**Hand-over after the visit: 10-inch long-range FPV quadcopter**

The customer supplies search crews and long-range pilots. They fly out over valleys on a video link and carry a sensor or a relief parcel. Their present aircraft lift too little, and one hard landing sends them back to the workshop. They want a complete aircraft with 10-inch propellers. We plan on 10,000 a year.

What it must do:
- Carry 2.5 kg besides the pack. The crew straps both on without tools.
- Full thrust of at least 2.5 times the take-off weight.
- Hover 20 minutes without payload, and cruise at 60 km/h.
- Weigh no more than 1 kg without the pack.
- Fit a transport box of 660 by 620 mm with its propellers on.
- Let the crew replace a broken motor support in the field with hand keys, leaving the electronics in place.

What it must take:
- Pack: six lithium cells, 22.2 V nominal, 25.2 V full, 8,000 mAh, 0.9 kg, XT60 connector. Expect 40 N to pull the plug and 100 N to push it home.
- Camera: 19 mm wide, M2 threads in its sides. The view is set by hand from level to 45 degrees up.
- Video transmitter: 50 by 30 by 16 mm, M1.6 threads on a 25 mm square. Its antenna has an SMA connector.
- Receiver: 868/915 MHz with a T dipole.

It flies in dry weather up to 40 °C, with dust, and lands on short grass and hard standing.

Works cost should stay under 260 euros without pack and radio.

The maker is a drone builder with moulding presses, printers, lathes, machining centres, sheet-metal equipment and an electronics line. Its suppliers cover castings, extrusions, tube, laminates, springs, rubber, coatings, motor parts and standard hardware.

## Design

**What each rotor has to lift**

I take 930 g as the mass of the aircraft, from a first sum of its pieces. With 0.9 kg of pack and 2.5 kg of payload it takes off at 4.33 kg, or 42.5 N. That is 10.6 N a rotor in hover. The thrust target asks for 2.5 × 42.5 / 4 = 27 N.

Ten inches fixes the diameter at 254 mm. A two-blade propeller with a thrust coefficient of about 0.10 gives 24 N at 13,000 rpm, which is too little. I therefore choose three blades, up to 24.5 mm in chord, with 114 mm pitch, and expect 32 N at that speed. Cruise at 60 km/h is 16.7 m/s. Even if all of it came straight along the shafts, the pitch would ask for 16.7 / 0.114 = 146 turns a second, or 8,800 rpm before slip. That leaves speed in hand.

The propeller sits directly on an outrunner motor. A gearbox would add mass and wear to save a motor that is already small. The stator is 33 mm across and 14 mm tall, wound for 900 rpm/V, which gives 0.0106 N m/A. The drive is rated at 0.3 N m lasting and 0.58 N m peak. Peak torque at 13,000 rpm is 790 W, against 514 W of ideal induced power for 32 N. Hover with payload needs about 0.58 × 10.6 / 32 = 0.19 N m, well inside the lasting rating.

Each motor has two 5 × 11 × 5 mm ball bearings in an aluminium base, with their outer faces 18.5 mm apart. A collar on the shaft stands on the upper one. Thrust pulls the shaft up, and a washer on its lower end passes that load through a small preload ring to the lower bearing. Fourteen magnets run 0.2 mm from the stator inside a steel ring with a 1.5 mm wall.

**Spreading four discs, and holding them**

I put the motors on a rectangle 299 mm wide and 338 mm long. The discs then clear each other by 45 mm across and 84 mm lengthwise, and the swept outline is 553 by 592 mm. A square as large as the box allows would have 366 mm sides. Its arms would be 33 mm longer and bend 1.7 times as far.

A single plate cut in the shape of the whole frame is simple, but one broken arm scraps it, and it nests badly on a sheet. Tube arms deserve a real look: a 16 × 14 mm tube has about five times the bending stiffness of my flat bar. It also needs a shaped clamp at both ends of all four arms. The cost aim decides for flat arms, which are milled from sheet and need only screws.

The arms are carbon-fibre laminate with 0/90 plies, one ply direction along the arm, 14 mm wide and 6 mm thick. At the outer root screw, 168 mm from the motor, full throttle gives 32 × 168 = 5,376 N mm. The section less its 3.2 mm hole has a modulus of 10.8 × 6² / 6 = 64.8 mm³, so the stress is 83 MPa against about 500. With 50 GPa along the fibres the motor lifts 4 mm. A 4 mm arm would lift over 13 mm, and I don't want the flight controller chasing that.

One arm shape serves all four corners, with two of them turned over. Its root lies between a bottom and a middle plate, both 3 mm thick, and two M3 screws from below hold it. The flight stack's screw passes through an open notch in the root. To change an arm, the crew parts the motor plug, lifts its socket off its tape, takes out two screws, slackens the stack screw and pulls the arm outward. A front arm must first be shifted about 7 mm forward, or the hooked end of its root catches the side panel. The boards stay where they are.

**A narrow body under a heavy load**

The pack and payload lie on a 2 mm carbon top plate with a rubber pad. Straps pass down between the plate and the side panels. At full thrust the load is 3.4 kg at 3.0 g, or 100 N. If all of it stood at mid-span between the rear standoffs, 79.4 mm apart, the plate would see 1,985 N mm on 18.6 mm of width beside its slots. That is 160 MPa.

Aluminium standoffs 20 mm long hold the top plate over the middle plate, where the boards are. Behind them the middle plate ends, so the transmitter's bay is 29 mm high and takes the 16 mm unit easily.

The side panels are moulded in polycarbonate, 1.2 mm thick. Pegs trap them between the plates, so they need no screws. Their openings pass the motor leads and let the rotors' wash reach the speed controller, which has no heat sink.

The camera hangs between two carbon cheeks with tabs in the plates. A soft TPU insert fills a window in each cheek, and an M2 screw squeezes it against the camera. That friction holds the tilt, and pegs on the inserts stop it at 0 and 45 degrees.

At the tail a TPU holder carries the XT60 and the SMA socket between two cheeks of glass-filled nylon. Carbon shields radio, so the video antenna stands on a stalk at the tail and the receiver's dipole stands upright on a nylon bracket beside it.

TPU feet wrap the arm ends. Steel sleeves in them carry the motor screws' clamp, because soft plastic would creep and let the screws go slack.

Each foot runs down into a hollow leg, 44 mm tall. Without it the screw heads under the body would hang 1.85 mm above the ground, deep in short grass, which I take as 30 mm. A firm landing at 1 m/s with full payload brings 4.33 × 1² / 2 = 2.2 J. Each arm gives 1 mm for 32 / 4 = 8 N, so the four take up that energy and the weight's further fall in 13 mm. That puts 104 N on each arm and 83 × 104 / 32 = 270 MPa at its root. Grass and bend together ask for 43 mm, and the heads hang 45.85 mm up. The legs flare upward so that they don't fold, and grooves in them let the key reach the motor screws. They add about 35 g in all.

At 10,000 aircraft a year, moulds pay for the panels, feet, inserts, tail parts and propellers. The propellers' hubs and the cores under the feet taper for the draw, and the feet and panels get edges leaning 4 degrees where the mould halves shut against each other. The carbon parts are milled, with small relief holes where a square tab must seat in a corner.

**Current and leads**

Rated torque takes 0.3 / 0.0106 = 28 A a motor. Three 16 AWG leads run along each arm under a PVC cover to 3 mm bullet contacts good for 30 A lasting. The pack feeds the speed controller through 12 AWG leads, with a 1,000 µF capacitor below them. An eight-wire harness links that board to the flight controller above it. Both float on silicone grommets on the standard 30.5 mm square.

**Putting it together**

Motors, feet and arms are built first. The arms go on the bottom plate, then the middle plate, and only then are the clamping screws driven, so that they all tighten on the arms. The transmitter, receiver, speed controller and tail follow, then the motor plugs and the flight controller. The receiver's antenna is plugged in while the bay is open. Camera cage, panels and top plate close the body, and the propellers go on last.

**Check against the brief**

- Payload of 2.5 kg: met on paper in flight, with 160 MPa in the top plate and 83 MPa in the arms, against about 500. The straps need no tools, but aren't in the model yet. It must be strapped on near the middle of the four rotors, or one pair carries more.
- Thrust: 4 × 32 / 42.5 = 3.0 times the weight against 2.5, met on paper. The 32 N must be confirmed on a stand.
- Hover: ideal power is 27 W a rotor without payload. At 55% efficiency that is 9 A from the pack, so 80% of its charge lasts about 43 minutes. To be tested. With full payload it is nearer 12 minutes.
- Cruise at 60 km/h: to be tested. The low pitch limits top speed: 20,000 rpm unloaded is only 137 km/h of pitch speed.
- Mass: missed on paper by about 5 g. The first sum of the pieces, with the legs, is about 930 g. It leaves out the leads, 2.1 m of 16 AWG and 0.2 m of 12 AWG with the thin ones, at about 45 g, and the parts on the two boards, at about 10 g. It also takes the 140 cm³ of carbon about 20 g too light. That makes 930 + 45 + 10 + 20 = 1,005 g against 1 kg. To be weighed, and at least those 5 g must come off before release, say by openings in the bottom plate, besides what the straps and a thicker top plate add. At that mass the take-off weight rises by under 2%, and hover without payload falls to about 41 minutes.
- Transport box: met, 592 by 553 mm in 660 by 620 mm.
- Field repair: met for the rear arms, with the boards left in place. To be tested for the front arms, whose roots pass the side panels with little room.
- Pack, camera, transmitter and radio interfaces: met, with 19 mm between the camera's inserts, a 25 mm square of holes and 29 mm of height for the transmitter, and the tilt stopped at both ends.
- Plug forces: pulling puts about 0.5 MPa on the TPU under the plug's flange, and pushing about 6 MPa under two screw heads. To be tested.
- 40 °C: to be tested. The speed controller relies on moving air and would overheat at rated torque in still air. Its temperature, and the transmitter's with 22.2 × 0.5 - 2.5 = 8.6 W to shed, must be worked out first.
- Dust and dry weather: the bearings have shields only. Life to be tested.
- Landing: the clearance is met on paper on hard standing and on grass up to 30 mm, at up to 1 m/s. The strength isn't: the arms' 270 MPa leaves out the notch at the screw hole, still to be worked out, and the pack and payload press with 4 × 104 × 3.4 / 4.33 = 327 N. At the rear mid-span that is 523 MPa in the top plate, over the 500, so the plate must be thicker. The screw heads under the body hang 45.85 mm above the ground, against 30 + 13 = 43 mm of grass and bend. The dipole's lower whip ends 39 mm up, so a firm landing dips its tip 43 - 39 = 4 mm into such grass; its bracket must hold it that much higher. To be tested: how the soft legs hold when the aircraft lands sliding, and how far they sink into wet turf.
- Cost: not costed; parts and work must be summed against the 260 euros. The single arm shape, flat milled parts and screwless panels serve it.

Three more weak spots stay open. There is no fuse, only a warning from the flight controller; the customer must be asked whether to add one. The front blades pass 22.5 mm from the centreline and will show in the picture, which is also a question for them. With the camera level, the lens stands about 1 mm ahead of its cheeks, which must reach further forward.

design.py (build123d, millimetres) builds the pieces and their assembly, and ends with product, the parts list, where each made piece names the folder of its shop programs. Its other words: bodies: what moves as one, the first standing still; joins: how the copies of a body hold; joints: a tree, each at 0 in the pose drawn; holds_by: the pair that keeps a setting, or hand, or load; stops: copies that meet at the end of a range; cables: drawn only; order: each copy with the way it comes from, and how far; show: about six seconds of the product at work; carries: the load of its use; yearly: how many are made in a year; spec: the ratings, loads, sizes and flows of such a product; drives: what moves each axis; tools: tool points with their payload; balances: it walks, flies, swims or balances. Part 1 of 2:

FILE: design.py
"""10-inch long-range FPV quadcopter. The nose points to -y and the aircraft's left to +x; heights count from the soles of the feet."""

import math

from build123d import *


# ---- Airframe
MOTOR_X, MOTOR_Y = 149.5, 169
ARM_ANGLE, ARM_W, ARM_T = 46, 14, 6
PLATE_T, TOP_T, PAD_T, BAY_H = 3, 2, 2, 20
Z_BOTTOM = 47.5
Z_ARM = Z_BOTTOM + PLATE_T
Z_MIDDLE = Z_ARM + ARM_T
Z_DECK = Z_MIDDLE + PLATE_T
Z_TOP = Z_DECK + BAY_H
Z_ROOF = Z_TOP + TOP_T
M3_HOLE, M2_HOLE, CLINCH_HOLE, CLINCH_D, CLINCH_H = 3.2, 2.2, 4.2, 6.3, 1.5
CLINCH_SEAT = 6.5  # the arms' nuts are sunk flush, so that no screw end stands under the motor leads
LOBE_TIP, LOBE_SCREW, ROOT_SCREW = -161.5, -168, -195  # along the arm, from the motor
WAIST, WAIST_R = 19, 24
STACK = 30.5  # flight stack standard, 30.5 square, M3
NOSE_POST, FRONT_POST, REAR_POST, TAIL_POST = (17.7, -80.7), (10, -45.5), (10, 39.2), (12.5, 118.6)
POST_D, POST_THREAD, SPACER_D = 4.5, 8, 5
BAY_Y, VTX_PATTERN, VTX_HOLE = 80.5, 25, 1.8  # transmitter standard, 25 square, M1.6
SPARE_PATTERNS = ((STACK, 3), (20, 2))
NOSE_HOLES = (((0, -62.7), 3.2), ((5, -56.2), 2), ((-5, -56.2), 2))
NOSE_GAP = 11.3
PAD_W, SLOT_X, SLOT_W = 30, 5.3, 5
PAD_SLOTS = ((-33, -26), (-21, -3), (1, 23), (51, 58), (62, 106))
VENT_SLOT = (70, 92)
COAX_AT, COAX_NOTCH = (6.5, 119.5), 3  # open to the rear, so that the plate comes off with the lead plugged in

# ---- Arm end and foot, about the motor's axis, x outward
MOTOR_CIRCLE = 19  # motor standard, four M3 on a 19 circle
PAD_BORE = 7
ARM_PAD = [(-14.5, -ARM_W / 2, 2), (-6.4, -14.9, 14), (9.8, -14.9, 36), (22, -11.5, 0.6), (21.8, -9.9, 0.6), (14.7, -4.7, 6),
           (14.7, 6.1, 14), (6.1, 14.7, 14), (-6.1, 14.7, 13), (-14.5, ARM_W / 2, 2)]
FOOT_RIM = [(-16, -8.2, 1), (-7, -16.4, 15), (10, -16.4, 37), (23.6, -12.6, 1.2), (23.2, -9, 1.2), (16.2, -4, 5),
            (16.2, 6.7, 15), (6.7, 16.2, 15), (-6.7, 16.2, 14), (-16, 8.2, 1)]
SOLE = [(-5.6, -2.6, 3), (-2.4, -5.8, 3), (2.6, -5.8, 3), (5.6, -3.4, 1), (5.8, -2.2, 1), (5.7, -0.6, 3),
        (5.8, 2.4, 3), (2.4, 5.8, 3), (-2.4, 5.8, 3), (-5.6, 2.6, 3)]
FOOT_EDGE, FOOT_SEAT, FOOT_COUNTERBORE = 49.6, 49.3, 6.1
LIMITER_D = 4.5  # steel sleeves take the motor screws' clamp past the soft foot
LEG_H, LEG_GROWTH = 44, (1.25, 1.75)  # the leg's height, and its size at the ground and at the top, in soles: it clears 30 mm of grass and 13 mm of arm bend
FOOT_CORE = (9, 4.3 + LEG_H)  # coring under the arm, down into the leg
SHUT_OFF = 4  # degrees: the edges of each foot's mouth and of the panels' shelves lean, so that the mould's halves shut at an angle there
ROOT_END, ROOT_IN, ROOT_OUT = 7.5, 8, 20  # the root between the plates
COVER_FROM, COVER_L, COVER_W, COVER_H, COVER_WALL = -86, 66, 10.2, 3.7, 1
PLUG_AT, PLUG_L, PLUG_W, PLUG_H = -141.5, 11.5, 13.4, 4.6
BULLET_D, BULLET_L, BULLET_PITCH = 3, 7, 4.2  # 3 mm bullet contacts, whose sockets are 3.8 across
PHASE_D, PHASE_PITCH = 2.6, 2.7  # 16 AWG
LEAD_PAD_FROM, LEAD_PAD_L, LEAD_PAD_W, LEAD_PAD_T = -199.5, 37, 9, 0.5  # under the leads, over both of an arm's screws

# ---- 3314 motor, heights from the arm's top face
BASE_T, LUG_R, BASE_HUB_D, TUBE_D, BASE_STEP_D = 5, 3, 15, 13.5, 9.6
BEARING_D, BEARING_BORE, BEARING_W, BEARING_LOW, BEARING_PRESS = 11, 5, 5, 3.5, 0.01  # 685ZZ
STATOR_Z, STATOR_D, STATOR_H, YOKE_D, TEETH, TOOTH_W, SHOE_T, SLOT_MOUTH = 8, 33, 14, 18, 12, 2.4, 1, 1.8
COIL_END, COIL_W = 1.6, (4.5, 5.4)
BASE_H = STATOR_Z + STATOR_H
RING_Z, RING_D, RING_BORE, RING_H = 8.5, 38, 35, 15  # the wall carries half a pole's flux at under 1.7 T
POLES, MAGNET_ARC, MAGNET_H, AIR_GAP, GLUE_GAP = 14, 19, 13.5, 0.2, 0.02
COMB_H, COMB_SLOT = 1, 5.9  # teeth on the bell's spigot, which space the magnets
SPIGOT_H, SPIGOT_BORE, BELL_LAND, BELL_CHAMFER = 1.5, STATOR_D + 2 * AIR_GAP, 0.3, 1.4
BELL_H, BELL_HUB_Z, BELL_HUB_D, BELL_CEILING, BELL_SEAT_D = 5, 1, 10, 2.1, 17
SPOKES, SPOKE_W, WINDOW_R, WINDOW_CORNER = 6, 3.4, (9, 15.6), 1.6
SHAFT_D, SHAFT_SEAT_D, SHAFT_PRESS, JOURNAL_PLAY, COLLAR_D = 5, 5.5, 0.04, 0.01, 6.8  # propeller standard, 5 mm with M5; the press in the bell holds the shaft while its nut is turned
SHAFT_Z, SHAFT_TOP, SHAFT_THREAD, SHAFT_TAP = 2.7, 43, 9, 7
Z_PROP = BASE_H + BELL_H

# ---- 10 x 4.5 x 3 propeller, heights from its seat. Rows: radius, leading edge (across, height), trailing edge, thickness
HUB_D, HUB_H, HUB_PARTING, HUB_BORE, BLADES, EDGE_T = 17, 9, 2, 5.1, 3, 0.7
HUB_POCKET_D, HUB_POCKET_AT, HUB_POCKET_H = 3, 5.6, 6.5  # coring
BLADE = [(5, 5.2, 5.6, -5.2, 2.9, 3.6), (14, 8.2, 6.4, -7.8, 1.8, 3.3), (22, 10.5, 7.2, -10.2, 0.6, 2.9), (30, 11.6, 7.6, -11.3, -0.1, 2.6),
         (40, 12, 7.5, -11.2, -0.4, 2.4), (50, 11.9, 6.9, -10.3, -0.3, 2.2), (62, 11.5, 5.9, -9, -0.1, 2), (76, 10.8, 4.8, -7.2, 0.5, 1.8),
         (90, 9.8, 4, -5.6, 0.9, 1.6), (104, 8.6, 3.4, -3.9, 1.2, 1.4), (115, 7.6, 3, -2.6, 1.4, 1.25), (121, 7, 2.8, -1.9, 1.5, 1.15),
         (124.5, 6, 2.7, -1.4, 1.6, 1.05), (127, 2.6, 2.2, -0.9, 1.7, 0.9)]
CAMBER = 0.035
PROP_ANGLES = (-30, -40.5, -30.5, -42)

# ---- Camera cage
PIVOT_Y, PIVOT_Z, TILT, TILT_RANGE = -84.5, 69.5, 30, (0, 45)
CAMERA_W, CAMERA_BACK, CAMERA_THREAD = 19, 7.3, 4  # micro camera standard, 19 wide with M2 side screws
CHEEK_X, CHEEK_T, CHEEK_BACK = 11.5, 3, -63.5
TAB_Y, TAB_L, TAB_PLAY, DOGBONE_D = -70, 6, 0.15, 1.6
WINDOW = [(-4.5, -5.5, 4.5), (7.5, -5.5, 1.2), (7.5, 5.5, 1.2), (-4.5, 5.5, 4.5)]  # about the pivot; its square rear end keys the insert
LIP_OUT, LIP_H, CAMERA_SEAT = 0.4, 0.7, 14  # the insert passes through the cheek, and its lip snaps over the outer face
INSERT_FLANGE = [(-6, -7, 5.5), (4.5, -9.6, 3), (13.8, -9.6, 4), (13.8, 7, 4), (-6, 7, 5.5)]
STOP_D, STOP_H, STOP_AT = 3.5, 1.5, 7.5  # pegs behind the camera that end its tilt

# ---- Side panel: stations (y, x at the top, x at the bottom) and its edge (y, z)
PANEL_T, PANEL_SPAN, PANEL_LUG = 1.2, (44, 86), 81.8
PANEL_STATIONS = [(-78, 17.2, 17.2), (-56, 17.3, 18.8), (-40, 18, 21.5), (-21, 18.2, 24.8), (-16, 19.6, 27.2), (6, 19.6, 27.2), (30, 18.3, 22.6),
                  (46, 18.7, 19.3), (54, 19.4, 20.2), (88, 19.4, 20.2), (96, 18, 18), (132, 18, 18)]
PANEL_EDGE = [(-70.5, 65.5, 1), (-67.5, 63, 1), (-64.5, 63, 0.5), (-64.5, Z_DECK, 0), (-47, Z_DECK, 0), (-43.5, 65, 1.5), (-23, 65, 2), (-18.5, 61, 2),
              (-17.5, 54, 2), (-8, 51.3, 3), (2, 52.5, 3), (10, 58, 3), (17, 65.5, 2), (42, 65.5, 2), (47, 60, 2), (47, Z_ARM, 0), (66, Z_ARM, 0), (67, 54, 0.5),
              (85, 54, 0.5), (86, Z_ARM, 0), (124, Z_ARM, 0), (127, 55, 2), (127, 70, 0.5), (121.4, 70.5, 4.5), (121.4, Z_TOP, 0.5), (17.5, Z_TOP, 0.5), (17, PANEL_LUG, 0.3),
              (13.5, PANEL_LUG, 1), (9, 80, 3), (-10, 80, 1),
              (-12, 81.5, 0.5), (-20, Z_TOP, 3), (-64.5, Z_TOP, 0), (-64.5, 75, 0.5), (-67.5, 75, 1), (-70.5, 72.5, 1)]
USB_Y, USB_Z, USB_WINDOW = -3.5, 72.6, (10, 5.4)
PANEL_HOLES = (((84, 69), 2), ((84, 62.2), 1.2), ((86.5, 62.2), 1.2))
PANEL_VENTS = (((-55.3, 67.5), 7.5, 1.2, 32), ((-9.3, 61.5), 7.5, 2.4, 40))  # place, length, width, slant
GROOVES, GROOVE_W, GROOVE_DEPTH, GROOVE_SLANT = (((115, 57.8), 7), ((122.8, 63.4), 6), ((122, 56), 8), ((116.5, 71.6), 8)), 0.9, 0.3, 48
PEG_D, PEG_HOLE, PEG_L, SHELF_W, SHELF_T, SHELF_OUT = 1.7, 2, 1.6, 3.6, 1.3, 24  # pegs that trap the panel between the plates
PEGS = [(12.7, -60, Z_DECK, -1), (14, 110, Z_ARM, -1), (12.7, -28, Z_TOP, 1), (12.7, 48, Z_TOP, 1), (12.7, 104, Z_TOP, 1)]

# ---- Tail. The holder is drawn about the video antenna's axis, y up its face
TAIL_X, TAIL_T, TAIL_FRONT, TAIL_SCREW, TAIL_PILOT = 13.2, 3, 122, (14.4, 129), 1.4
TAIL_BOSS = (7, 8, 0.7)
SKID_HOLES = (((148.8, 56.6), 3.6), ((158, 57.3), 1.8))
SMA_AT, SMA_ANGLE, SMA_D, SMA_SCREW = (138.8, 65.1), 40, 6.35, 6  # SMA, 1/4-36
HOLDER_T, HOLDER_H = 2.5, 12
HOLDER = [(-6.3, -HOLDER_T), (22.4, -HOLDER_T), (20.8, HOLDER_H), (9.8, HOLDER_H), (7, 0), (-6.3, 0)]
EYE_WALL, EYE_H, EYE_PLAY = 1.4, 6, 0.1  # each cheek has an eye round its standoff, close under the top plate
TONGUES, TONGUE_L = ((-4, 4, 1.6), (10.6, 19.5, 12)), 1.8  # from y, to y, height: the holder's ends, let into the cheeks
HOLDER_SCREW, HOLDER_PILOT_L = (12.4, 7), 5.6  # through each cheek into the holder
XT60_AT, XT60_W, XT60_T, XT60_PITCH, XT60_SCREW, XT60_FLANGE, XT60_SINK = 15.3, 15.6, 8.2, 7.2, 10.4, 2, 0.5  # XT60, sunk in the holder
STALK_D, STALK_L, VEE_L, VEE_ANGLE, VEE_T = 3.2, 104.5, 56, 47.5, (3.6, 1.6)
DIPOLE_AT, DIPOLE_LEAN = (25, 127.7, 112), (9.3, 2.7)
DIPOLE_BODY, DIPOLE_D, WHIP_D, COLLAR = 12.6, 5.4, 1.2, 2.4
WHIP_END, WHIP_CAP = 74, 11
JAW_T, JAW_HOOK, JAW_OUT, POST_IN, POST_OUT, POST_NECK, BRACKET_T = 2.8, 5.2, 5.8, -11, -5.2, 4, 5.6
LOW_JAW_OUT = 4  # 1.8 shorter than the upper jaw, to stand outside the propeller's circle
THROAT, SPRING_L, SPRING_T = 1.8, 3.6, 1.5  # keyholes that open forward; a slit frees each outer finger
POST_POCKET, POST_CORE = (2.4, 3.8, 3, 10), 2.8  # width, depth, from and to; the coring behind the jaws
LEAD_WINDOW, LEAD_WALL, LEAD_FLARE = (2.6, 3.4, 0.5), 1.7, 0.8  # it passes the lead's plug; its mouth flares forward, to free the lead while the dipole snaps in
BRACKET_FOOT, BRACKET_FRONT, BRACKET_BACK, ROOF_EDGE = 3, 113.5, 124.5, 18  # the foot and its skirt

# ---- Electronics
BOARD_T, BOARD_HOLE = 1.6, 4
ESC_W, ESC_WING, ESC_TAB, ESC_CORNER, FC_W, FC_CORNER = 39, 36, 14, 2, 37.5, 3
ESC_FRONT, ESC_REAR = (-30.5, -36.5), (36, 42.5)  # the ends of the wings and of the tabs
USB_MOUTH, USB_TAB = 22, (20.7, 12)  # USB-C; the mouth is flush with the panel, so the plug goes right in
GROMMET_D, GROMMET_LOW, GROMMET_H = 6, 2.8, 6.2
Z_STACK = Z_DECK + CLINCH_H
Z_ESC = Z_STACK + GROMMET_LOW
Z_FC = Z_ESC + GROMMET_H
PHASE_PADS, PAD_Y, PHASE_HOLE, PACK_PAD, PACK_HOLE, CAP_PAD, CAP_HOLE = (2.9, 8.7, 14.5), 27.6, 1.8, (3.5, 35.5), 3, (2.5, 40.5), 1.2
CAMERA_PLUG_X, REAR_PLUG_X = -9.4, 4.5
CAP_D, CAP_L, CAP_AT, CAP_PITCH, CAP_LEG = 10, 20, (3, 49.7), 5, 1.5
VTX_SIZE, VTX_PLUG, RX_SIZE, RX_Y = (30, 50, 16), (11, 7.5), (18, 11, 4), 115.5
RX_SOCKET, IPEX_AT, IPEX_D, IPEX_H = (-5, -3), (6, -2.5), 2, 1.2  # JST SH and IPEX MHF1

ON_BASE = (Align.CENTER, Align.CENTER, Align.MIN)
HANGING = (Align.CENTER, Align.CENTER, Align.MAX)
SIDES = (1, -1)
QUARTERS = ((1, -1), (-1, -1), (-1, 1), (1, 1))  # front left, front right, rear right, rear left


def outline(corners):
    """A face in XY inside the corners (x, y, radius)."""
    points, turns = [Vector(c[0], c[1]) for c in corners], []
    for k, p in enumerate(points):
        back, on = (points[k - 1] - p).normalized(), (points[(k + 1) % len(points)] - p).normalized()
        half, r = math.radians(back.get_angle(on)) / 2, corners[k][2] if len(corners[k]) > 2 else 0
        turns.append((p + back * r / math.tan(half), p + (back + on).normalized() * (r / math.sin(half) - r), p + on * r / math.tan(half)) if r else (p,))
    edges = []
    for turn, following in zip(turns, turns[1:] + turns[:1]):
        edges += [Edge.make_three_point_arc(*turn)] if len(turn) > 1 else []
        edges += [Edge.make_line(turn[-1], following[0])] if (turn[-1] - following[0]).length > 1e-5 else []
    face = Face(Wire(edges))
    return face if face.normal_at().Z > 0 else -face


def both_halves(corners):
    """The left half's corners, nose to tail, and the right half's back again."""
    return corners + [(-x, y, r) for x, y, r in reversed(corners) if x]


def pair(*points):
    return [(side * x, y) for x, y in points for side in SIDES]


def four(*points):
    return [(sx * x, sy * y) for x, y in points for sx, sy in QUARTERS]


def along(u, v=0):
    """The point u along the rear left arm from its motor, and v toward its front edge."""
    a = math.radians(ARM_ANGLE)
    return MOTOR_X + u * math.cos(a) + v * math.sin(a), MOTOR_Y + u * math.sin(a) - v * math.cos(a)


def on_arm(x, y):
    """The reverse of along()."""
    a = math.radians(ARM_ANGLE)
    return (x - MOTOR_X) * math.cos(a) + (y - MOTOR_Y) * math.sin(a), (x - MOTOR_X) * math.sin(a) - (y - MOTOR_Y) * math.cos(a)


def arm_edge(x, side):
    """Where an edge of the rear left arm crosses x."""
    x0, y0 = along(0, side * ARM_W / 2)
    return x, y0 + (x - x0) * math.tan(math.radians(ARM_ANGLE))


def lobes():
    """The left side of the bottom and middle plates, from the front arm's lobe along the waist to the rear arm's."""
    rear = [(*arm_edge(WAIST, 1), WAIST_R), (*along(LOBE_TIP - 2, ARM_W / 2), 3.5), (*along(LOBE_TIP + 0.5), 12), (*along(LOBE_TIP - 2, -ARM_W / 2), 3.5)]
    return [(x, -y, r) for x, y, r in reversed(rear)] + rear


ROOT_SCREWS = four(along(LOBE_SCREW), along(ROOT_SCREW))
STACK_SCREWS = four((STACK / 2, STACK / 2))
SPACERS = pair(FRONT_POST, REAR_POST)
SHORT_POSTS = pair(NOSE_POST) + SPACERS
LONG_POSTS = pair(TAIL_POST)
VTX_SCREWS = [(x, BAY_Y + y) for x, y in four((VTX_PATTERN / 2, VTX_PATTERN / 2))]
MOTOR_SCREWS = four((MOTOR_CIRCLE / 2 / math.sqrt(2),) * 2)


def pegs_at(z):
    return pair(*[(x, y) for x, y, level, _ in PEGS if level == z])


TAB_SLOTS = pair((CHEEK_X + CHEEK_T / 2, TAB_Y))
TAB_RELIEFS = [(x + dx, y + dy) for x, y in TAB_SLOTS for dx, dy in four(((CHEEK_T + TAB_PLAY - 1) / 2, (TAB_L + TAB_PLAY - 1) / 2))]


def tab_slots():
    """Slots for the camera cheeks' tabs, their corners relieved for the cutter."""
    with BuildSketch() as slots:
        with Locations(*TAB_SLOTS):
            Rectangle(CHEEK_T + TAB_PLAY, TAB_L + TAB_PLAY)
        with Locations(*TAB_RELIEFS):
            Circle(DOGBONE_D / 2)
    return slots.sketch


def make_bottom_plate():
    front_x, front_y = arm_edge(19.5, -1)
    half = [(0, -44, 9), (7.5, -50.3, 4), (13, -50, 4), (front_x - 1.5, -front_y + 1.5, 1.2), *lobes(), (*arm_edge(18.3, -1), 1.2), (18.3, 55, 2), (19, 57.5, 2),
            (19, 66.5, 1), (16.3, 69, 1.2), (16.3, 87, 1.2), (19, 90.5, 1), (19, 105, 2), (18, 107, 2), (18, 132, 2), (11.3, 132, 2), (11.3, TAIL_FRONT + 1, 1.2),
            (9.5, TAIL_FRONT - 0.5, 1.2)]
    with BuildPart() as plate:
        extrude(outline(both_halves(half)), PLATE_T)
        with Locations(*ROOT_SCREWS, *STACK_SCREWS, *SPACERS, *LONG_POSTS):
            Hole(M3_HOLE / 2)
        with Locations(*VTX_SCREWS):
            Hole(VTX_HOLE / 2)
        for pattern, d in SPARE_PATTERNS:
            with Locations((0, BAY_Y)), GridLocations(pattern, pattern, 2, 2):
                Hole(d / 2)
        with Locations(*pair(TAIL_SCREW)):
            Hole(VTX_HOLE / 2)
        with Locations(*[(x, y, PLATE_T) for x, y in pegs_at(Z_ARM)]):
            Hole(PEG_HOLE / 2, PEG_L + 0.4)
    return plate.part


def nose(depth):
    """The fork that the camera looks out of, and the ear of the nose standoff."""
    x, y = NOSE_POST
    return [(NOSE_GAP, depth, 10), (NOSE_GAP, y - 4.8, 0.8), (x - 2, y - 4.8, 1), (x + 3.8, y - 3.6, 3), (x + 3.8, y + 2.8, 2.5)]


def make_middle_plate():
    half = [*nose(-72.3), (18.5, -75.5, 2), (18.5, -57.5, 2), (21, -54, 1.5), (21, -51, 1), (19, -49, 1.2), (arm_edge(19.5, -1)[0], -arm_edge(19.5, -1)[1], 1.2), *lobes(),
            (*arm_edge(18, -1), 1.2), (13, 44, 3)]
    with BuildPart() as plate:
        extrude(outline(both_halves(half)), PLATE_T)
        with Locations(*ROOT_SCREWS, *STACK_SCREWS):
            Hole(CLINCH_HOLE / 2)
        with Locations(*[(x, y, PLATE_T) for x, y in ROOT_SCREWS]):
            Hole(CLINCH_SEAT / 2, CLINCH_H)
        with Locations(*SHORT_POSTS):
            Hole(M3_HOLE / 2)
        with Locations(*pegs_at(Z_DECK)):
            Hole(PEG_HOLE / 2)
        for place, d in NOSE_HOLES:
            with Locations(place):
                Hole(d / 2)
        extrude(tab_slots(), PLATE_T, mode=Mode.SUBTRACT)
    return plate.part


def make_top_plate():
    half = [*nose(-73.5), (17.6, -75.5, 2), (17.6, -56, 1), (15.3, -53.5, 1.5), (15.3, 28, 2), (18.6, 32, 2), (18.6, 43, 2), (15.3, 47, 2), (15.3, 96, 2),
            (ROOF_EDGE, 99.5, 2), (ROOF_EDGE, TAIL_FRONT, 2)]
    (x, y), r = COAX_AT, COAX_NOTCH / 2
    notch = [(x + r, TAIL_FRONT, 0.8), (x + r, y - r, 1.4), (x - r, y - r, 1.4), (x - r, TAIL_FRONT, 0.8)]
    with BuildPart() as plate:
        extrude(outline(half + notch + both_halves(half)[len(half):]), TOP_T)
        with Locations(*SHORT_POSTS, *LONG_POSTS):
            Hole(M3_HOLE / 2)
        with Locations(*pegs_at(Z_TOP)):
            Hole(PEG_HOLE / 2)
        with BuildSketch(), Locations(*pair((SLOT_X, sum(VENT_SLOT) / 2))):
            RectangleRounded(SLOT_W + 1, VENT_SLOT[1] - VENT_SLOT[0], 1.5)
        extrude(amount=TOP_T, mode=Mode.SUBTRACT)
        extrude(tab_slots(), TOP_T, mode=Mode.SUBTRACT)
    return plate.part


def pad_corners():
    x, y = REAR_POST
    return both_halves([(0, -42.5, 3), (PAD_W / 2, -34, 3), (PAD_W / 2, y - 6, 1), (x - 4, y - 3.5, 3), (x - 4, y + 3.5, 3), (PAD_W / 2, y + 6, 1), (PAD_W / 2, 107, 2),
                        (11, 110.5, 2)])


def make_battery_pad():
    with BuildPart() as pad:
        extrude(outline(pad_corners()), PAD_T)
        with BuildSketch():
            for start, end in PAD_SLOTS:
                with Locations(*pair((SLOT_X, (start + end) / 2))):
                    SlotOverall(end - start, SLOT_W, rotation=90)
        extrude(amount=PAD_T, mode=Mode.SUBTRACT)
    return pad.part


def arm_outline():
    """The root is notched round the stack screw: with its two screws out and that one slackened, the arm comes off while the boards stay."""
    a, screw_at, r = math.radians(ARM_ANGLE), STACK / 2, M3_HOLE / 2
    notch = lambda x: (x, screw_at + r / math.cos(a) + (x - screw_at) * math.tan(a))
    root = [(*arm_edge(ROOT_OUT, 1), WAIST_R), (ROOT_OUT, ROOT_END, 1.5), (screw_at + r, ROOT_END, 1.5), (*notch(screw_at + r), r), (*notch(ROOT_IN), 1),
            (*arm_edge(ROOT_IN, -1), 5)]
    return outline(ARM_PAD + [(*on_arm(x, y), r) for x, y, r in root])


def make_arm():
    """One arm for all four places: the front right and rear left ones lie face down."""
    with BuildPart() as arm:
        extrude(arm_outline(), ARM_T)
        with Locations(*MOTOR_SCREWS, (LOBE_SCREW, 0), (ROOT_SCREW, 0)):
            Hole(M3_HOLE / 2)
        Hole(PAD_BORE / 2)
    return arm.part


def foot_mouth():
    """The gap in the rim through which the arm leaves the foot."""
    w, flare = ARM_W / 2, ARM_T * math.tan(math.radians(SHUT_OFF))
    return Plane.YZ * outline([(-w, Z_ARM), (w, Z_ARM), (w + flare, Z_MIDDLE), (-w - flare, Z_MIDDLE)])


def foot(hand):
    with BuildPart() as bumper:
        rim = outline(FOOT_RIM)
        sole, knee = [outline([(size * x, size * y, size * r) for x, y, r in SOLE]) for size in LEG_GROWTH]
        loft([sole, Pos(0, 0, LEG_H) * knee, Pos(0, 0, FOOT_EDGE) * rim], ruled=True)
        extrude(Pos(0, 0, FOOT_EDGE) * rim, Z_MIDDLE - FOOT_EDGE)
        extrude(Pos(0, 0, Z_ARM) * arm_outline(), ARM_T, mode=Mode.SUBTRACT)
        extrude(foot_mouth(), -40, mode=Mode.SUBTRACT)
        with Locations((0, 0, Z_ARM)):
            Cone(FOOT_CORE[0] / 2 - 1, FOOT_CORE[0] / 2, FOOT_CORE[1], align=HANGING, mode=Mode.SUBTRACT)
        with Locations(*MOTOR_SCREWS):
            Hole(LIMITER_D / 2)
        with Locations(*[(x, y, FOOT_SEAT) for x, y in MOTOR_SCREWS]):  # grooves down the leg for the screws and their key
            Cone(FOOT_COUNTERBORE / 2 + 0.5, FOOT_COUNTERBORE / 2, FOOT_SEAT, align=HANGING, mode=Mode.SUBTRACT)
        if hand < 0:
            mirror(about=Plane.XZ, mode=Mode.REPLACE)
    return bumper.part


def make_foot_a():
    return foot(1)


def make_foot_b():
    return foot(-1)


def cover_section():
    w, inner = COVER_W / 2, COVER_W / 2 - COVER_WALL
    return [(-w, 0), (-inner, 0), (-inner, COVER_H - COVER_WALL), (inner, COVER_H - COVER_WALL), (inner, 0), (w, 0), (w, COVER_H - 0.7), (w - 0.7, COVER_H),
            (0.7 - w, COVER_H), (-w, COVER_H - 0.7)]


def make_lead_cover():
    with BuildPart() as cover:
        extrude(Plane.YZ * outline(cover_section()), COVER_L)
    return cover.part


def lead_pad_corners():
    w = LEAD_PAD_W / 2
    return [(0, -w, 3), (LEAD_PAD_L, -w, 3), (LEAD_PAD_L, w, 3), (0, w, 3)]


def make_lead_pad():
    with BuildPart() as pad:
        extrude(outline(lead_pad_corners()), LEAD_PAD_T)
    return pad.part


def standoff(length):
    with BuildPart() as post:
        Cylinder(POST_D / 2, length, align=ON_BASE)
        chamfer(post.edges().filter_by(GeomType.CIRCLE), 0.2)
        for end in (Plane.XY, Plane((0, 0, length), z_dir=(0, 0, -1))):
            revolve(end * Plane.XZ * outline([(0, 0), (1.5, 0), (1.5, POST_THREAD - 1), (1.25, POST_THREAD - 1), (1.25, POST_THREAD + 0.6), (0, POST_THREAD + 1.35)]),
                    Axis.Z, mode=Mode.SUBTRACT)
    return post.part


def make_short_standoff():
    return standoff(BAY_H)


def make_long_standoff():
    return standoff(Z_TOP - Z_ARM)


def make_spacer():
    with BuildPart() as spacer:
        Cylinder(SPACER_D / 2, ARM_T, align=ON_BASE)
        Hole(M3_HOLE / 2)
    return spacer.part


def turned(profile):
    """A half section (radius, height) for a revolve about z."""
    return Plane.XZ * outline(profile)


def base_cross():
    """The base's four lugs, with bays between them for air and leads."""
    r, corners = MOTOR_CIRCLE / 2 + LUG_R, []
    for k in range(4):
        for x, y, radius in ((r, -LUG_R, LUG_R - 0.1), (r, LUG_R, LUG_R - 0.1), (8, LUG_R, 2.1), (6.1, 6.1, 0), (LUG_R, 8, 2.1)):
            p = Vector(x, y).rotate(Axis.Z, 45 + 90 * k)
            corners.append((p.X, p.Y, radius if radius else 4))
    return outline(corners)


def make_motor_base():
    with BuildPart() as base:
        extrude(base_cross(), BASE_T)
        Cylinder(BASE_HUB_D / 2, STATOR_Z, align=ON_BASE)
        Cylinder(TUBE_D / 2, BASE_H, align=ON_BASE)
        chamfer(base.edges().sort_by(Axis.Z)[-1], 0.3)
        seat, step = (BEARING_D - BEARING_PRESS) / 2, BASE_STEP_D / 2
        revolve(turned([(0, 0), (seat + 0.3, 0), (seat, 0.3), (seat, BEARING_LOW + BEARING_W), (step, BEARING_LOW + BEARING_W), (step, BASE_H - BEARING_W),
                        (seat, BASE_H - BEARING_W), (seat, BASE_H - 0.3), (seat + 0.3, BASE_H), (0, BASE_H)]), Axis.Z, mode=Mode.SUBTRACT)
        with Locations(*MOTOR_SCREWS):
            Hole(3 / 2)
    return base.part


def make_stator_core():
    r = STATOR_D / 2
    with BuildPart() as core:
        with BuildSketch():
            Circle(r)
            Circle(r - SHOE_T, mode=Mode.SUBTRACT)
            with PolarLocations(r, TEETH, start_angle=180 / TEETH):
                Rectangle(4 * SHOE_T, SLOT_MOUTH, mode=Mode.SUBTRACT)
            with PolarLocations(0, TEETH):
                Rectangle(r - SHOE_T / 2, TOOTH_W, align=(Align.MIN, Align.CENTER))
            Circle(YOKE_D / 2)
            Circle(TUBE_D / 2 + GLUE_GAP, mode=Mode.SUBTRACT)
        extrude(amount=STATOR_H)
    return core.part


def make_winding():
    """Twelve coils in delta, linked by the wire that crosses over above the yoke."""
    inner, outer = YOKE_D / 2 + 0.4, STATOR_D / 2 - SHOE_T - 0.5
    with BuildPart() as coil:
        for x, w in zip((inner, outer), COIL_W):
            with BuildSketch(Plane.YZ.offset(x)), Locations((0, STATOR_H / 2)):
                RectangleRounded(w, STATOR_H + 2 * COIL_END, 1.5)
        loft(ruled=True)
        Box(STATOR_D, TOOTH_W, STATOR_H, align=ON_BASE, mode=Mode.SUBTRACT)
    with BuildPart() as winding:
        with PolarLocations(0, TEETH):
            add(coil.part)
        with BuildSketch(Plane.XY.offset(STATOR_H + 0.2)):
            Circle(inner + 0.6)
            Circle(inner - 0.6, mode=Mode.SUBTRACT)
        extrude(amount=0.8)
    return winding.part


def make_flux_ring():
    with BuildPart() as ring:
        Cylinder(RING_D / 2, RING_H, align=ON_BASE)
        Hole(RING_BORE / 2)
    return ring.part


def make_magnet():
    inner, outer = STATOR_D / 2 + AIR_GAP, RING_BORE / 2 - GLUE_GAP
    with BuildPart() as magnet:
        revolve(turned([(inner, 0), (outer, 0), (outer, MAGNET_H), (inner, MAGNET_H)]), Axis.Z, MAGNET_ARC)
    return magnet.part


def bell_window():
    """One of the openings between the spokes, about +x."""
    with BuildSketch() as window:
        Circle(WINDOW_R[1])
        Circle(WINDOW_R[0], mode=Mode.SUBTRACT)
        apex, slope = SPOKE_W / 2 / math.sin(math.pi / SPOKES), math.tan(math.pi / SPOKES)
        Polygon((apex, 0), (apex + 20, -20 * slope), (apex + 20, 20 * slope), align=None, mode=Mode.INTERSECT)
        fillet(window.vertices(), WINDOW_CORNER)
    return window.sketch


def make_bell():
    bore, spigot, r = SHAFT_SEAT_D / 2, RING_BORE / 2 - GLUE_GAP, RING_D / 2
    with BuildPart() as bell:
        revolve(turned([(bore + 0.3, BELL_HUB_Z), (BELL_HUB_D / 2, BELL_HUB_Z), (BELL_HUB_D / 2, BELL_CEILING), (SPIGOT_BORE / 2, BELL_CEILING), (SPIGOT_BORE / 2, -COMB_H),
                        (spigot - 0.2, -COMB_H), (spigot, 0.2 - COMB_H), (spigot, SPIGOT_H), (r, SPIGOT_H), (r, SPIGOT_H + BELL_LAND),
                        (r - BELL_CHAMFER, SPIGOT_H + BELL_LAND + BELL_CHAMFER), (BELL_SEAT_D / 2, BELL_H), (bore, BELL_H), (bore, BELL_HUB_Z + 0.3)]), Axis.Z)
        for k in range(SPOKES):
            extrude(Rot(0, 0, 360 / SPOKES * k) * bell_window(), BELL_H, mode=Mode.SUBTRACT)
        with PolarLocations(spigot - 1, POLES):
            Box(4, COMB_SLOT, COMB_H, align=HANGING, mode=Mode.SUBTRACT)
    return bell.part


def make_motor_shaft():
    """The collar stands on the upper bearing and carries the bell; the lower end is tapped M3."""
    journal, seat, r = (BEARING_BORE - JOURNAL_PLAY) / 2, (SHAFT_SEAT_D + SHAFT_PRESS) / 2, SHAFT_D / 2
    with BuildPart() as shaft:
        revolve(turned([(1.5, SHAFT_Z), (journal - 0.3, SHAFT_Z), (journal, SHAFT_Z + 0.3), (journal, BASE_H), (COLLAR_D / 2, BASE_H), (COLLAR_D / 2, BASE_H + BELL_HUB_Z),
                        (seat, BASE_H + BELL_HUB_Z), (seat, Z_PROP - 0.6), (r, Z_PROP - 0.1), (r, SHAFT_TOP - 0.6), (r - 0.6, SHAFT_TOP), (0, SHAFT_TOP),
                        (0, SHAFT_Z + SHAFT_TAP + 2.35), (1.25, SHAFT_Z + SHAFT_TAP + 1.6), (1.25, SHAFT_Z + SHAFT_TAP), (1.5, SHAFT_Z + SHAFT_TAP)]), Axis.Z)
    return shaft.part


def blade_line(row, f, side=0):
    """The point at the fraction f of a row's chord, from the leading edge: on the camber line, or on the upper (1) or lower (-1) face."""
    r, lead, lead_z, trail, trail_z, thick = row
    hump = 4 * f ** 0.66 * (1 - f ** 0.66)
    z = lead_z + (trail_z - lead_z) * f + CAMBER * (lead - trail) * 4 * f * (1 - f)
    return Vector(r, lead + (trail - lead) * f, z + side * (EDGE_T + (thick - EDGE_T) * hump) / 2)


def blade_section(row):
    steps = (0, 0.06, 0.18, 0.35, 0.55, 0.78, 1)
    upper, lower = ([blade_line(row, f, side) for f in steps] for side in SIDES)
    return Face(Wire([Edge.make_spline(upper, parameters=steps), Edge.make_line(upper[-1], lower[-1]), Edge.make_spline(lower, parameters=steps),
                      Edge.make_line(lower[0], upper[0])]))


def propeller(hand):
    with BuildPart() as blade:
        loft([blade_section(row) for row in BLADE])
    with BuildPart() as prop:
        revolve(turned([(0, 0), (HUB_D / 2 - 0.04, 0), (HUB_D / 2, HUB_PARTING), (HUB_D / 2 - 0.08, HUB_H), (0, HUB_H)]), Axis.Z)
        with PolarLocations(0, BLADES):
            add(blade.part)
        Hole(HUB_BORE / 2)
        with PolarLocations(HUB_POCKET_AT, 2 * BLADES):
            Cone(HUB_POCKET_D / 2, HUB_POCKET_D / 2 - 0.15, HUB_POCKET_H, align=ON_BASE, mode=Mode.SUBTRACT)
        if hand < 0:
            mirror(about=Plane.XZ, mode=Mode.REPLACE)
    return prop.part


def make_propeller_ccw():
    return propeller(1)


def make_propeller_cw():
    return propeller(-1)


def make_camera_cheek():
    """Drawn flat: x is the aircraft's y, and y its height."""
    front, back, fork = TAB_Y - TAB_L / 2, TAB_Y + TAB_L / 2, NOSE_POST[1] - 5
    edge = [(CHEEK_BACK, Z_DECK, 0.5), (back, Z_DECK), (back, Z_MIDDLE, 0.3), (front, Z_MIDDLE, 0.3), (front, Z_DECK), (fork, Z_DECK), (fork, Z_MIDDLE - 0.3, 0.5),
            (-91, Z_MIDDLE - 0.3, 5), (-96, 63, 9), (-95.4, 74, 10), (-88.5, Z_ROOF - 0.3, 5), (fork, Z_ROOF - 0.3, 0.5), (fork, Z_TOP), (front, Z_TOP),
            (front, Z_ROOF, 0.3), (back, Z_ROOF, 0.3), (back, Z_TOP), (CHEEK_BACK, Z_TOP, 0.5)]
    with BuildPart() as cheek:
        extrude(outline(edge), CHEEK_T)
        with Locations(*cheek_reliefs()):
            Hole(DOGBONE_D / 2)
        extrude(Pos(PIVOT_Y, PIVOT_Z) * outline(WINDOW), CHEEK_T, mode=Mode.SUBTRACT)
    return cheek.part


def cheek_reliefs():
    """Holes that clear the cutter's radius out of the corners beside the tabs."""
    front, back = TAB_Y - TAB_L / 2 - 0.5, TAB_Y + TAB_L / 2 + 0.5
    return [(x, z) for x in (NOSE_POST[1] - 4.5, front, back) for z in (Z_DECK - 0.5, Z_TOP + 0.5)]


def camera_insert(side):
    """It grips the cheek between its flange and its lip, and the screw ties it to the camera; x points outward."""
    flange = CHEEK_X - CAMERA_W / 2
    lip = [Plane.YZ.offset(flange + CHEEK_T + x) * outline([(y + math.copysign(by, y), z + math.copysign(by, z), r + by) for y, z, r in WINDOW])
           for x, by in ((0, LIP_OUT), (LIP_H / 2, LIP_OUT), (LIP_H, -0.1))]
    with BuildPart() as insert:
        extrude(Plane.YZ * outline(INSERT_FLANGE), flange)
        extrude(Plane.YZ.offset(flange) * outline(WINDOW), CHEEK_T)
        loft(lip, ruled=True)
        with BuildSketch(Plane.YZ.offset(CAMERA_SEAT - CAMERA_W / 2)):
            Circle(2.2)
        extrude(amount=CHEEK_T, mode=Mode.SUBTRACT)
        with BuildSketch(Plane.YZ):
            for angle, way in zip(TILT_RANGE, (-1, 1)):
                with Locations(Rot(0, 0, -angle) * Pos(CAMERA_BACK + STOP_D / 2, way * STOP_AT)):
                    Circle(STOP_D / 2)
        extrude(amount=-STOP_H)
        with Locations(Plane.YZ):
            Hole(M2_HOLE / 2)
        if side < 0:
            mirror(about=Plane.YZ, mode=Mode.REPLACE)
    return insert.part


def make_left_camera_insert():
    return camera_insert(1)


def make_right_camera_insert():
    return camera_insert(-1)


def panel_skin(depth, inner=None):
    """What lies between the panel's outer face moved in by depth, and the face moved in by inner."""
    low, high = PANEL_SPAN
    inner = depth + PANEL_T if inner is None else inner
    return [Face(Wire.make_polygon([(bottom - depth, y, low), (top - depth, y, high), (top - inner, y, high), (bottom - inner, y, low)])) for y, top, bottom in PANEL_STATIONS]


def shelf_sections(peg, beyond=False):
    """Sections of the drafted shelf that carries a peg, at the peg and outside the wall; or of the room beyond it, in which the peg stands."""
    x, y, z, way = peg
    flare = (SHELF_OUT - x) * math.tan(math.radians(SHUT_OFF))
    ends = ((x, SHELF_W, z, SHELF_T - 0.2, PEG_L + 1), (SHELF_OUT, SHELF_W + 2 * flare, z - way * 0.15, SHELF_T + 0.2, PEG_L + 1 + flare))
    return [Plane.YZ.offset(at) * outline([(y - w / 2, face), (y + w / 2, face), *[(y + side * w / 2, z + way * room if beyond else face - way * t) for side in SIDES]])
            for at, w, face, t, room in ends]


def side_panel(side):
    with BuildPart() as shelves:
        for peg in PEGS:
            loft(shelf_sections(peg), ruled=True)
        loft(panel_skin(PANEL_T / 2, -10), ruled=True, mode=Mode.SUBTRACT)
    with BuildPart() as panel:
        loft(panel_skin(0), ruled=True)
        extrude(Plane.YZ * outline(PANEL_EDGE), 40, mode=Mode.INTERSECT)
        add(shelves.part)
        for peg in PEGS:
            x, y, z, way = peg
            loft(shelf_sections(peg, beyond=True), ruled=True, mode=Mode.SUBTRACT)
            with Locations((x, y, z - way * (SHELF_T - 0.3))):
                Cylinder(PEG_D / 2, PEG_L + SHELF_T - 0.3, align=ON_BASE if way > 0 else HANGING)
        with BuildSketch(Plane.YZ):
            with Locations((USB_Y, USB_Z)):
                RectangleRounded(*USB_WINDOW, 1)
            for place, d in PANEL_HOLES:
                with Locations(place):
                    Circle(d / 2)
            for place, *slot in PANEL_VENTS:
                with Locations(place):
                    SlotOverall(*slot)
        extrude(amount=40, mode=Mode.SUBTRACT)
        with BuildSketch(Plane.YZ.offset(PANEL_STATIONS[-1][1] - GROOVE_DEPTH)):
            for place, length in GROOVES:
                with Locations(place):
                    SlotOverall(length, GROOVE_W, GROOVE_SLANT)
        extrude(amount=PANEL_T, mode=Mode.SUBTRACT)
        if side < 0:
            mirror(about=Plane.YZ, mode=Mode.REPLACE)
    return panel.part


def make_left_panel():
    return side_panel(1)


def make_right_panel():
    return side_panel(-1)


TAIL = Pos(0, *SMA_AT) * Rot(SMA_ANGLE - 90, 0, 0) * Rot(0, 0, 180)


def on_holder(y, z):
    """A point of the holder's section as the aircraft's y and z."""
    p = (TAIL * Pos(0, y, z)).position
    return p.Y, p.Z


def cheek_holes():
    return [*SKID_HOLES, (on_holder(*HOLDER_SCREW), VTX_HOLE)]


def tongues():
    """The holder's two ends, and the room for them in the cheeks."""
    with BuildPart() as ends:
        for start, end, height in TONGUES:
            with Locations((0, (start + end) / 2, -HOLDER_T)):
                Box(2 * (TAIL_X + TONGUE_L), end - start, height, align=ON_BASE)
    return ends.part


def tail_cheek(side):
    edge = [(TAIL_FRONT, Z_ARM), (139, Z_ARM, 1), (140.5, 51.6, 1), (157.3, 51.6, 1.5), (161.6, 57.4, 2), (157.2, 60.4, 2), (143.3, 60.4, 1), (*on_holder(7.2, 0.4), 1),
            (*on_holder(9.6, HOLDER_H + 0.3), 1.5), (*on_holder(21, HOLDER_H + 0.3), 1.5), (TAIL_FRONT, Z_ROOF - 0.2, 0.5)]
    inside, (x, y), r = Plane.YZ.offset(TAIL_X), TAIL_POST, (POST_D + EYE_PLAY) / 2 + EYE_WALL
    with BuildPart() as cheek:
        extrude(inside * outline(edge), TAIL_T)
        extrude(Pos(0, 0, Z_TOP - EYE_H) * outline([(x - r, y - r, 3), (TAIL_X + TAIL_T, y - r, 2.8), (TAIL_X + TAIL_T, y + r), (x - r, y + r, 3)]), EYE_H)
        with Locations((x, y, Z_TOP)):
            Hole(r - EYE_WALL)
        with Locations((x, y, Z_TOP - EYE_H)):
            Cone(r - EYE_WALL + 0.4, r - EYE_WALL, 0.4, align=ON_BASE, mode=Mode.SUBTRACT)
        with BuildSketch(inside), Locations((TAIL_SCREW[1], Z_ARM)):
            Rectangle(*TAIL_BOSS[:2], align=(Align.CENTER, Align.MIN))
        extrude(amount=-TAIL_BOSS[2])
        for place, d in cheek_holes():
            with Locations(inside), Locations(place):
                Hole(d / 2)
        add(TAIL * tongues(), mode=Mode.SUBTRACT)
        with Locations((*TAIL_SCREW, Z_ARM)):
            Cylinder(TAIL_PILOT / 2, TAIL_BOSS[1] - 1.5, align=ON_BASE, mode=Mode.SUBTRACT)
        if side < 0:
            mirror(about=Plane.YZ, mode=Mode.REPLACE)
    return cheek.part


def make_left_tail_cheek():
    return tail_cheek(1)


def make_right_tail_cheek():
    return tail_cheek(-1)


def xt60_section(grow=0.0):
    """The chamfered end is minus. It lies toward the holder's +x, which is the aircraft's right, like the speed controller's minus pad."""
    w, t = XT60_W / 2 + grow, XT60_T / 2 + grow
    return Pos(0, XT60_AT) * outline([(-w, t, 0.4), (-w, -t, 0.4), (w - 2.6, -t, 0.4), (w, 2.6 - t, 0.4), (w, t - 2.6, 0.4), (w - 2.6, t, 0.4)])


def make_tail_holder():
    with BuildPart() as holder:
        extrude(Plane.YZ * outline(HOLDER), TAIL_X, both=True)
        add(tongues())
        with Locations(*[(side * (TAIL_X + TONGUE_L), *HOLDER_SCREW) for side in SIDES]):
            Cylinder(TAIL_PILOT / 2, 2 * HOLDER_PILOT_L, rotation=(0, 90, 0), mode=Mode.SUBTRACT)
        extrude(xt60_section(), HOLDER_H, both=True, mode=Mode.SUBTRACT)
        Hole(6.5 / 2)
        with Locations(*pair((SMA_SCREW, 0), (XT60_SCREW, XT60_AT))):
            Hole(M2_HOLE / 2)
        with Locations(*[(x, y, HOLDER_H) for x, y in pair((XT60_SCREW, XT60_AT))]):
            Hole(4.2 / 2, XT60_SINK)
    return holder.part


DIPOLE_PLACE = Pos(*DIPOLE_AT) * Rot(-DIPOLE_LEAN[0], -DIPOLE_LEAN[1], 0)

def keyhole():
    """A jaw's seat for the dipole's collar, with its throat, its lead-in and the slit behind which the outer finger springs."""
    front, back, r = -BRACKET_T / 2, BRACKET_T / 2 - SPRING_T, THROAT / 2
    with BuildSketch() as opening:
        Circle(COLLAR / 2)
        Polygon((-r, 0), (-r, -1.3), (-r - 0.6, front), (r + 0.6, front), (r, -1.3), (r, 0), align=None)
        with Locations((-SPRING_L / 2, back - 0.5)):
            SlotCenterToCenter(SPRING_L, 1)
    return opening.sketch


def post_pockets(length):
    """The post's two recesses, from their floors outward over length, and the lead's window between them."""
    (width, depth, near, far), (across, high, corner) = POST_POCKET, LEAD_WINDOW
    with BuildPart() as rooms:
        with BuildSketch(Plane.YZ.offset(POST_OUT - depth)), Locations((0, (near + far) / 2), (0, -(near + far) / 2)):
            RectangleRounded(width, far - near, 0.8)
        extrude(amount=length, taper=-1)
        for x, flare in ((POST_IN, 0), (POST_OUT, LEAD_FLARE)):
            with BuildSketch(Plane.YZ.offset(x)), Locations((BRACKET_T / 2 - LEAD_WALL - (across + flare) / 2, 0)):
                RectangleRounded(across + flare, high, corner)
        loft(ruled=True)
    return rooms.part


def bracket_blank():
    """Drawn about the dipole's axis. The foot lies on the top plate's corner, and its skirt on the plate's edge keeps it from turning."""
    inner, outer, hook, neck, front = DIPOLE_BODY, DIPOLE_BODY + JAW_T, DIPOLE_D / 2 + 0.5, POST_OUT - POST_NECK, -BRACKET_T / 2
    upright, bottom = DIPOLE_PLACE.inverse(), Z_TOP - DIPOLE_AT[2] - 3.5
    edge = [(POST_IN, outer, 3), (JAW_OUT, outer, 1), (JAW_OUT, outer - JAW_HOOK, 0.6), (hook + 0.4, outer - JAW_HOOK, 0.4), (hook, inner), (POST_OUT, inner, 0.6),
            (POST_OUT, -inner, 0.6), (LOW_JAW_OUT, -inner, 1), (LOW_JAW_OUT, -outer, 1), (POST_OUT, -outer, 1), (POST_OUT, bottom), (neck, bottom), (neck, -outer - 1, 1),
            (POST_IN, -outer + 2, 1)]
    x, flank = TAIL_POST[0] - 4, [(ROOF_EDGE + 3.3, BRACKET_FRONT, 2), (ROOF_EDGE + 3.6, BRACKET_BACK)]
    with BuildPart() as post:
        extrude(Plane.XZ * outline(edge), BRACKET_T / 2, both=True)
        extrude(Pos(0, 0, -inner) * outline([(LOW_JAW_OUT + 0.4, -1), (LOW_JAW_OUT + 0.4, -front), (LOW_JAW_OUT - 1.1, -front)]), -JAW_T, mode=Mode.SUBTRACT)
        with BuildSketch(Plane.XZ.offset(-front)), Locations((POST_OUT - POST_NECK / 2, -26)):
            Rectangle(POST_NECK, 14)
        with BuildSketch(Plane.XZ.offset(8)), Locations((POST_OUT - POST_NECK / 2, -31)):
            Rectangle(POST_NECK - 0.6, 4)
        loft(ruled=True)
        with Locations(upright * Pos(*TAIL_POST, Z_ROOF)):
            Box(40, 40, 10, align=HANGING, mode=Mode.SUBTRACT)
    with BuildPart() as bracket:
        extrude(upright * Pos(0, 0, Z_ROOF) * outline([(x + 0.3, BRACKET_FRONT, 3), *flank, (ROOF_EDGE, BRACKET_BACK), (ROOF_EDGE - 1, TAIL_FRONT), (x, TAIL_FRONT)]), BRACKET_FOOT)
        extrude(upright * Pos(0, 0, Z_ROOF) * outline([(ROOF_EDGE + 0.05, BRACKET_FRONT), *flank, (ROOF_EDGE + 0.15, BRACKET_BACK)]), -TOP_T)
        add(post.part)
        for way in SIDES:
            extrude(Pos(0, 0, way * inner) * keyhole(), way * JAW_T, mode=Mode.SUBTRACT)
        add(post_pockets(POST_POCKET[1] + 0.1), mode=Mode.SUBTRACT)
        with BuildSketch(Plane.YZ.offset(POST_IN)), Locations((0, inner), (0, -inner)):
            Circle(POST_CORE / 2)  # coring behind the jaws
        extrude(amount=POST_POCKET[1], mode=Mode.SUBTRACT)
    return bracket.part


def make_antenna_bracket():
    with BuildPart() as bracket:
        add(bracket_blank())
        with Locations(DIPOLE_PLACE.inverse() * Pos(*TAIL_POST, Z_ROOF)):
            Cylinder(M3_HOLE / 2, BRACKET_FOOT, align=ON_BASE, mode=Mode.SUBTRACT)
    return bracket.part


def speed_controller_corners():
    """The wings carry the power stage clear of the flight controller, in the air from the panels' openings. The front tab has the harness socket, the rear one the pack's leads."""
    front, rear = ([(ESC_W / 2, math.copysign(24, end), 3), (ESC_WING / 2, math.copysign(27, end), 3), (ESC_WING / 2, wing, ESC_CORNER), (ESC_TAB / 2, wing, 1),
                    (ESC_TAB / 2, end, ESC_CORNER)] for wing, end in (ESC_FRONT, ESC_REAR))
    return both_halves(front[::-1] + rear)


def flight_controller_corners():
    """A tab on the left carries the USB socket out to the panel."""
    reach, half = USB_TAB[0], USB_TAB[1] / 2
    tab = [(FC_W / 2, USB_Y + half, 1), (reach, USB_Y + half, 0.6), (reach, USB_Y - half, 0.6), (FC_W / 2, USB_Y - half, 1)]
    return [(x, y, FC_CORNER) for x, y in four((FC_W / 2, FC_W / 2))] + tab


def board(corners, lead_holes=()):
    with BuildPart() as bare:
        extrude(outline(corners), BOARD_T)
        with Locations(*STACK_SCREWS):
            Hole(BOARD_HOLE / 2)
        for places, d in lead_holes:
            with Locations(*places):
                Hole(d / 2)
    return bare.part


def make_speed_controller():
    return board(speed_controller_corners(), ((pair(PACK_PAD), PACK_HOLE), (pair(CAP_PAD), CAP_HOLE), (four(*[(x, PAD_Y) for x in PHASE_PADS]), PHASE_HOLE)))


def make_flight_controller():
    return board(flight_controller_corners())


# ---- Bought parts


def make_grommet():
    r, neck = GROMMET_D / 2, BOARD_HOLE / 2
    with BuildPart() as grommet:
        revolve(turned([(1.5, 0), (r, 0, 0.5), (r, GROMMET_LOW), (neck, GROMMET_LOW), (neck, GROMMET_LOW + BOARD_T), (r, GROMMET_LOW + BOARD_T), (r, GROMMET_H, 0.5),
                        (1.5, GROMMET_H)]), Axis.Z)
    return grommet.part


def make_camera():
    """About its pivot, looking along +z. The lens has a fluted lock ring."""
    with BuildPart() as camera:
        with BuildSketch(Plane.XY.offset(-CAMERA_BACK)):
            RectangleRounded(CAMERA_W, CAMERA_W, 0.8)
        extrude(amount=CAMERA_BACK - 0.6)
        with BuildSketch(Plane.XY.offset(-0.6)):
            RectangleRounded(CAMERA_W, CAMERA_W, 0.8)
        with BuildSketch(Plane.XY.offset(2)):
            RectangleRounded(14.6, 14.6, 6.5)
        loft(ruled=True)
        Cylinder(2.6, CAMERA_W, rotation=(0, 90, 0))
        revolve(turned([(0, 2), (7.1, 2), (7.1, 4.4), (5.6, 4.4), (5.6, 5.8), (6, 5.8), (6, 7), (5.6, 7), (5.6, 7.6), (6.5, 8.2), (6.5, 11.2, 0.7), (5.2, 11.2), (0, 11.2)]), Axis.Z)
        with Locations((0, 0, 2.9)), PolarLocations(7.1, 24):
            Box(0.6, 0.8, 2, align=ON_BASE, mode=Mode.SUBTRACT)
        with Locations(*pair((CAMERA_W / 2, 0))):
            Cylinder(1, 2 * CAMERA_THREAD, rotation=(0, 90, 0), mode=Mode.SUBTRACT)
    return camera.part


def make_camera_lens():
    with BuildPart() as lens:
        with BuildSketch(Plane.XZ):
            with BuildLine():
                Polyline((0, 12.5), (0, 11.2), (5.2, 11.2))
                TangentArc((0, 12.5), (5.2, 11.2), tangent=(1, 0))
            make_face()
        revolve(axis=Axis.Z)
    return lens.part


def make_video_transmitter():
    w, l, h = VTX_SIZE
    with BuildPart() as unit:
        with BuildSketch():
            RectangleRounded(w, l, 2)
        extrude(amount=h)
        with Locations((0, 0, h)), GridLocations(3.2, 1, 8, 1):
            Box(1.8, l, 5, align=HANGING, mode=Mode.SUBTRACT)
        with Locations((0, l / 2, 7)):
            Cylinder(1.8, 6, rotation=(90, 0, 0))  # MMCX socket
        with Locations((VTX_PLUG[0], -l / 2, VTX_PLUG[1])):
            Box(6, 3, 3)  # supply and video socket
        with GridLocations(VTX_PATTERN, VTX_PATTERN, 2, 2):
            Cylinder(0.8, 4.5, align=ON_BASE, mode=Mode.SUBTRACT)
    return unit.part


def make_receiver():
    with BuildPart() as unit:
        Box(*RX_SIZE, align=ON_BASE)
        fillet(unit.edges().filter_by(Axis.X).group_by(Axis.Z)[-1], 1.2)
        with Locations((*RX_SOCKET, RX_SIZE[2])):
            Box(6, 2.6, 3, align=ON_BASE)
        with Locations((*IPEX_AT, RX_SIZE[2])):
            Cylinder(IPEX_D / 2, IPEX_H, align=ON_BASE)
    return unit.part


def make_antenna_plug():
    """It presses down on the receiver's socket; its lead leaves toward -x."""
    with BuildPart() as plug:
        Cylinder(IPEX_D / 2 + 0.4, IPEX_H + 1, align=ON_BASE)
        with Locations((0, 0, IPEX_H + 0.2)):
            Box(4, 1.6, 1.6, align=(Align.MAX, Align.CENTER, Align.CENTER))
        Cylinder(IPEX_D / 2, IPEX_H, align=ON_BASE, mode=Mode.SUBTRACT)
    return plug.part


def make_capacitor():
    """It lies along x, across the frame; two flexible leads are soldered to its legs."""
    with BuildPart() as can:
        with BuildSketch(Plane.YZ):
            Circle(CAP_D / 2)
        extrude(amount=-CAP_L)
        fillet(can.edges().filter_by(GeomType.CIRCLE), 0.8)
        with BuildSketch(Plane.YZ), Locations(*pair((CAP_PITCH / 2, 0))):
            Circle(0.3)
        extrude(amount=CAP_LEG)
    return can.part


def make_power_plug():
    with BuildPart() as plug:
        extrude(Pos(0, 0, -HOLDER_T) * xt60_section(), HOLDER_H + HOLDER_T)
        with BuildSketch(Plane.XY.offset(-HOLDER_T)), Locations((0, XT60_AT)):
            RectangleRounded(2 * XT60_SCREW + 4.6, XT60_T, 2)
        extrude(amount=-XT60_FLANGE)
        extrude(Pos(0, 0, HOLDER_H) * xt60_section(-0.8), -7.5, mode=Mode.SUBTRACT)
        with Locations(*[(x, y, HOLDER_H - 1) for x, y in pair((XT60_PITCH / 2, XT60_AT))]):
            Cylinder(3.5 / 2, HOLDER_H + HOLDER_T + XT60_FLANGE + 2, align=HANGING)
        with Locations(*pair((XT60_SCREW, XT60_AT))):
            Hole(1)
    return plug.part


def motor_plug(male):
    """Half of a three-pole pair, x from the face where they meet to its sleeve."""
    with BuildPart() as plug:
        with BuildSketch(Plane.YZ), Locations((0, PLUG_H / 2)):
            RectangleRounded(PLUG_W - 0.6, PLUG_H, 1.8)
        extrude(amount=PLUG_L)
        with BuildSketch(Plane.YZ.offset(PLUG_L)), Locations((0, PLUG_H / 2 + 0.15)):
            RectangleRounded(PLUG_W, PLUG_H + 0.3, 1.8)
        extrude(amount=-7)
        with BuildSketch(Plane.YZ), Locations((0, PLUG_H / 2)), GridLocations(BULLET_PITCH, 1, 3, 1):
            Circle(BULLET_D / 2)
        extrude(amount=-BULLET_L if male else BULLET_L + 0.2, mode=Mode.ADD if male else Mode.SUBTRACT)
    return plug.part


def make_motor_plug():
    return motor_plug(True)


def make_motor_socket():
    return motor_plug(False)


def make_sma_socket():
    with BuildPart() as socket:
        with BuildSketch(Plane.XY.offset(-HOLDER_T)):
            SlotOverall(2 * SMA_SCREW + 4, 5.8)
        extrude(amount=-2)
        revolve(turned([(0, -9), (1.6, -9), (1.6, -HOLDER_T - 2), (SMA_D / 2, -HOLDER_T - 2), (SMA_D / 2, 7), (0, 7)]), Axis.Z)
        with Locations(*pair((SMA_SCREW, 0))):
            Hole(1)
    return socket.part


def make_sma_nut():
    with BuildPart() as nut:
        with BuildSketch(Plane.XY.offset(2.2)):
            RegularPolygon(4, 6, major_radius=False, rotation=30)
        extrude(amount=6)
        revolve(turned([(0, 8.2), (3.8, 8.2), (3.8, 10.5), (2.6, 11), (2.6, 15), (0, 15)]), Axis.Z)
        Cylinder(SMA_D / 2, 7, align=ON_BASE, mode=Mode.SUBTRACT)
    return nut.part
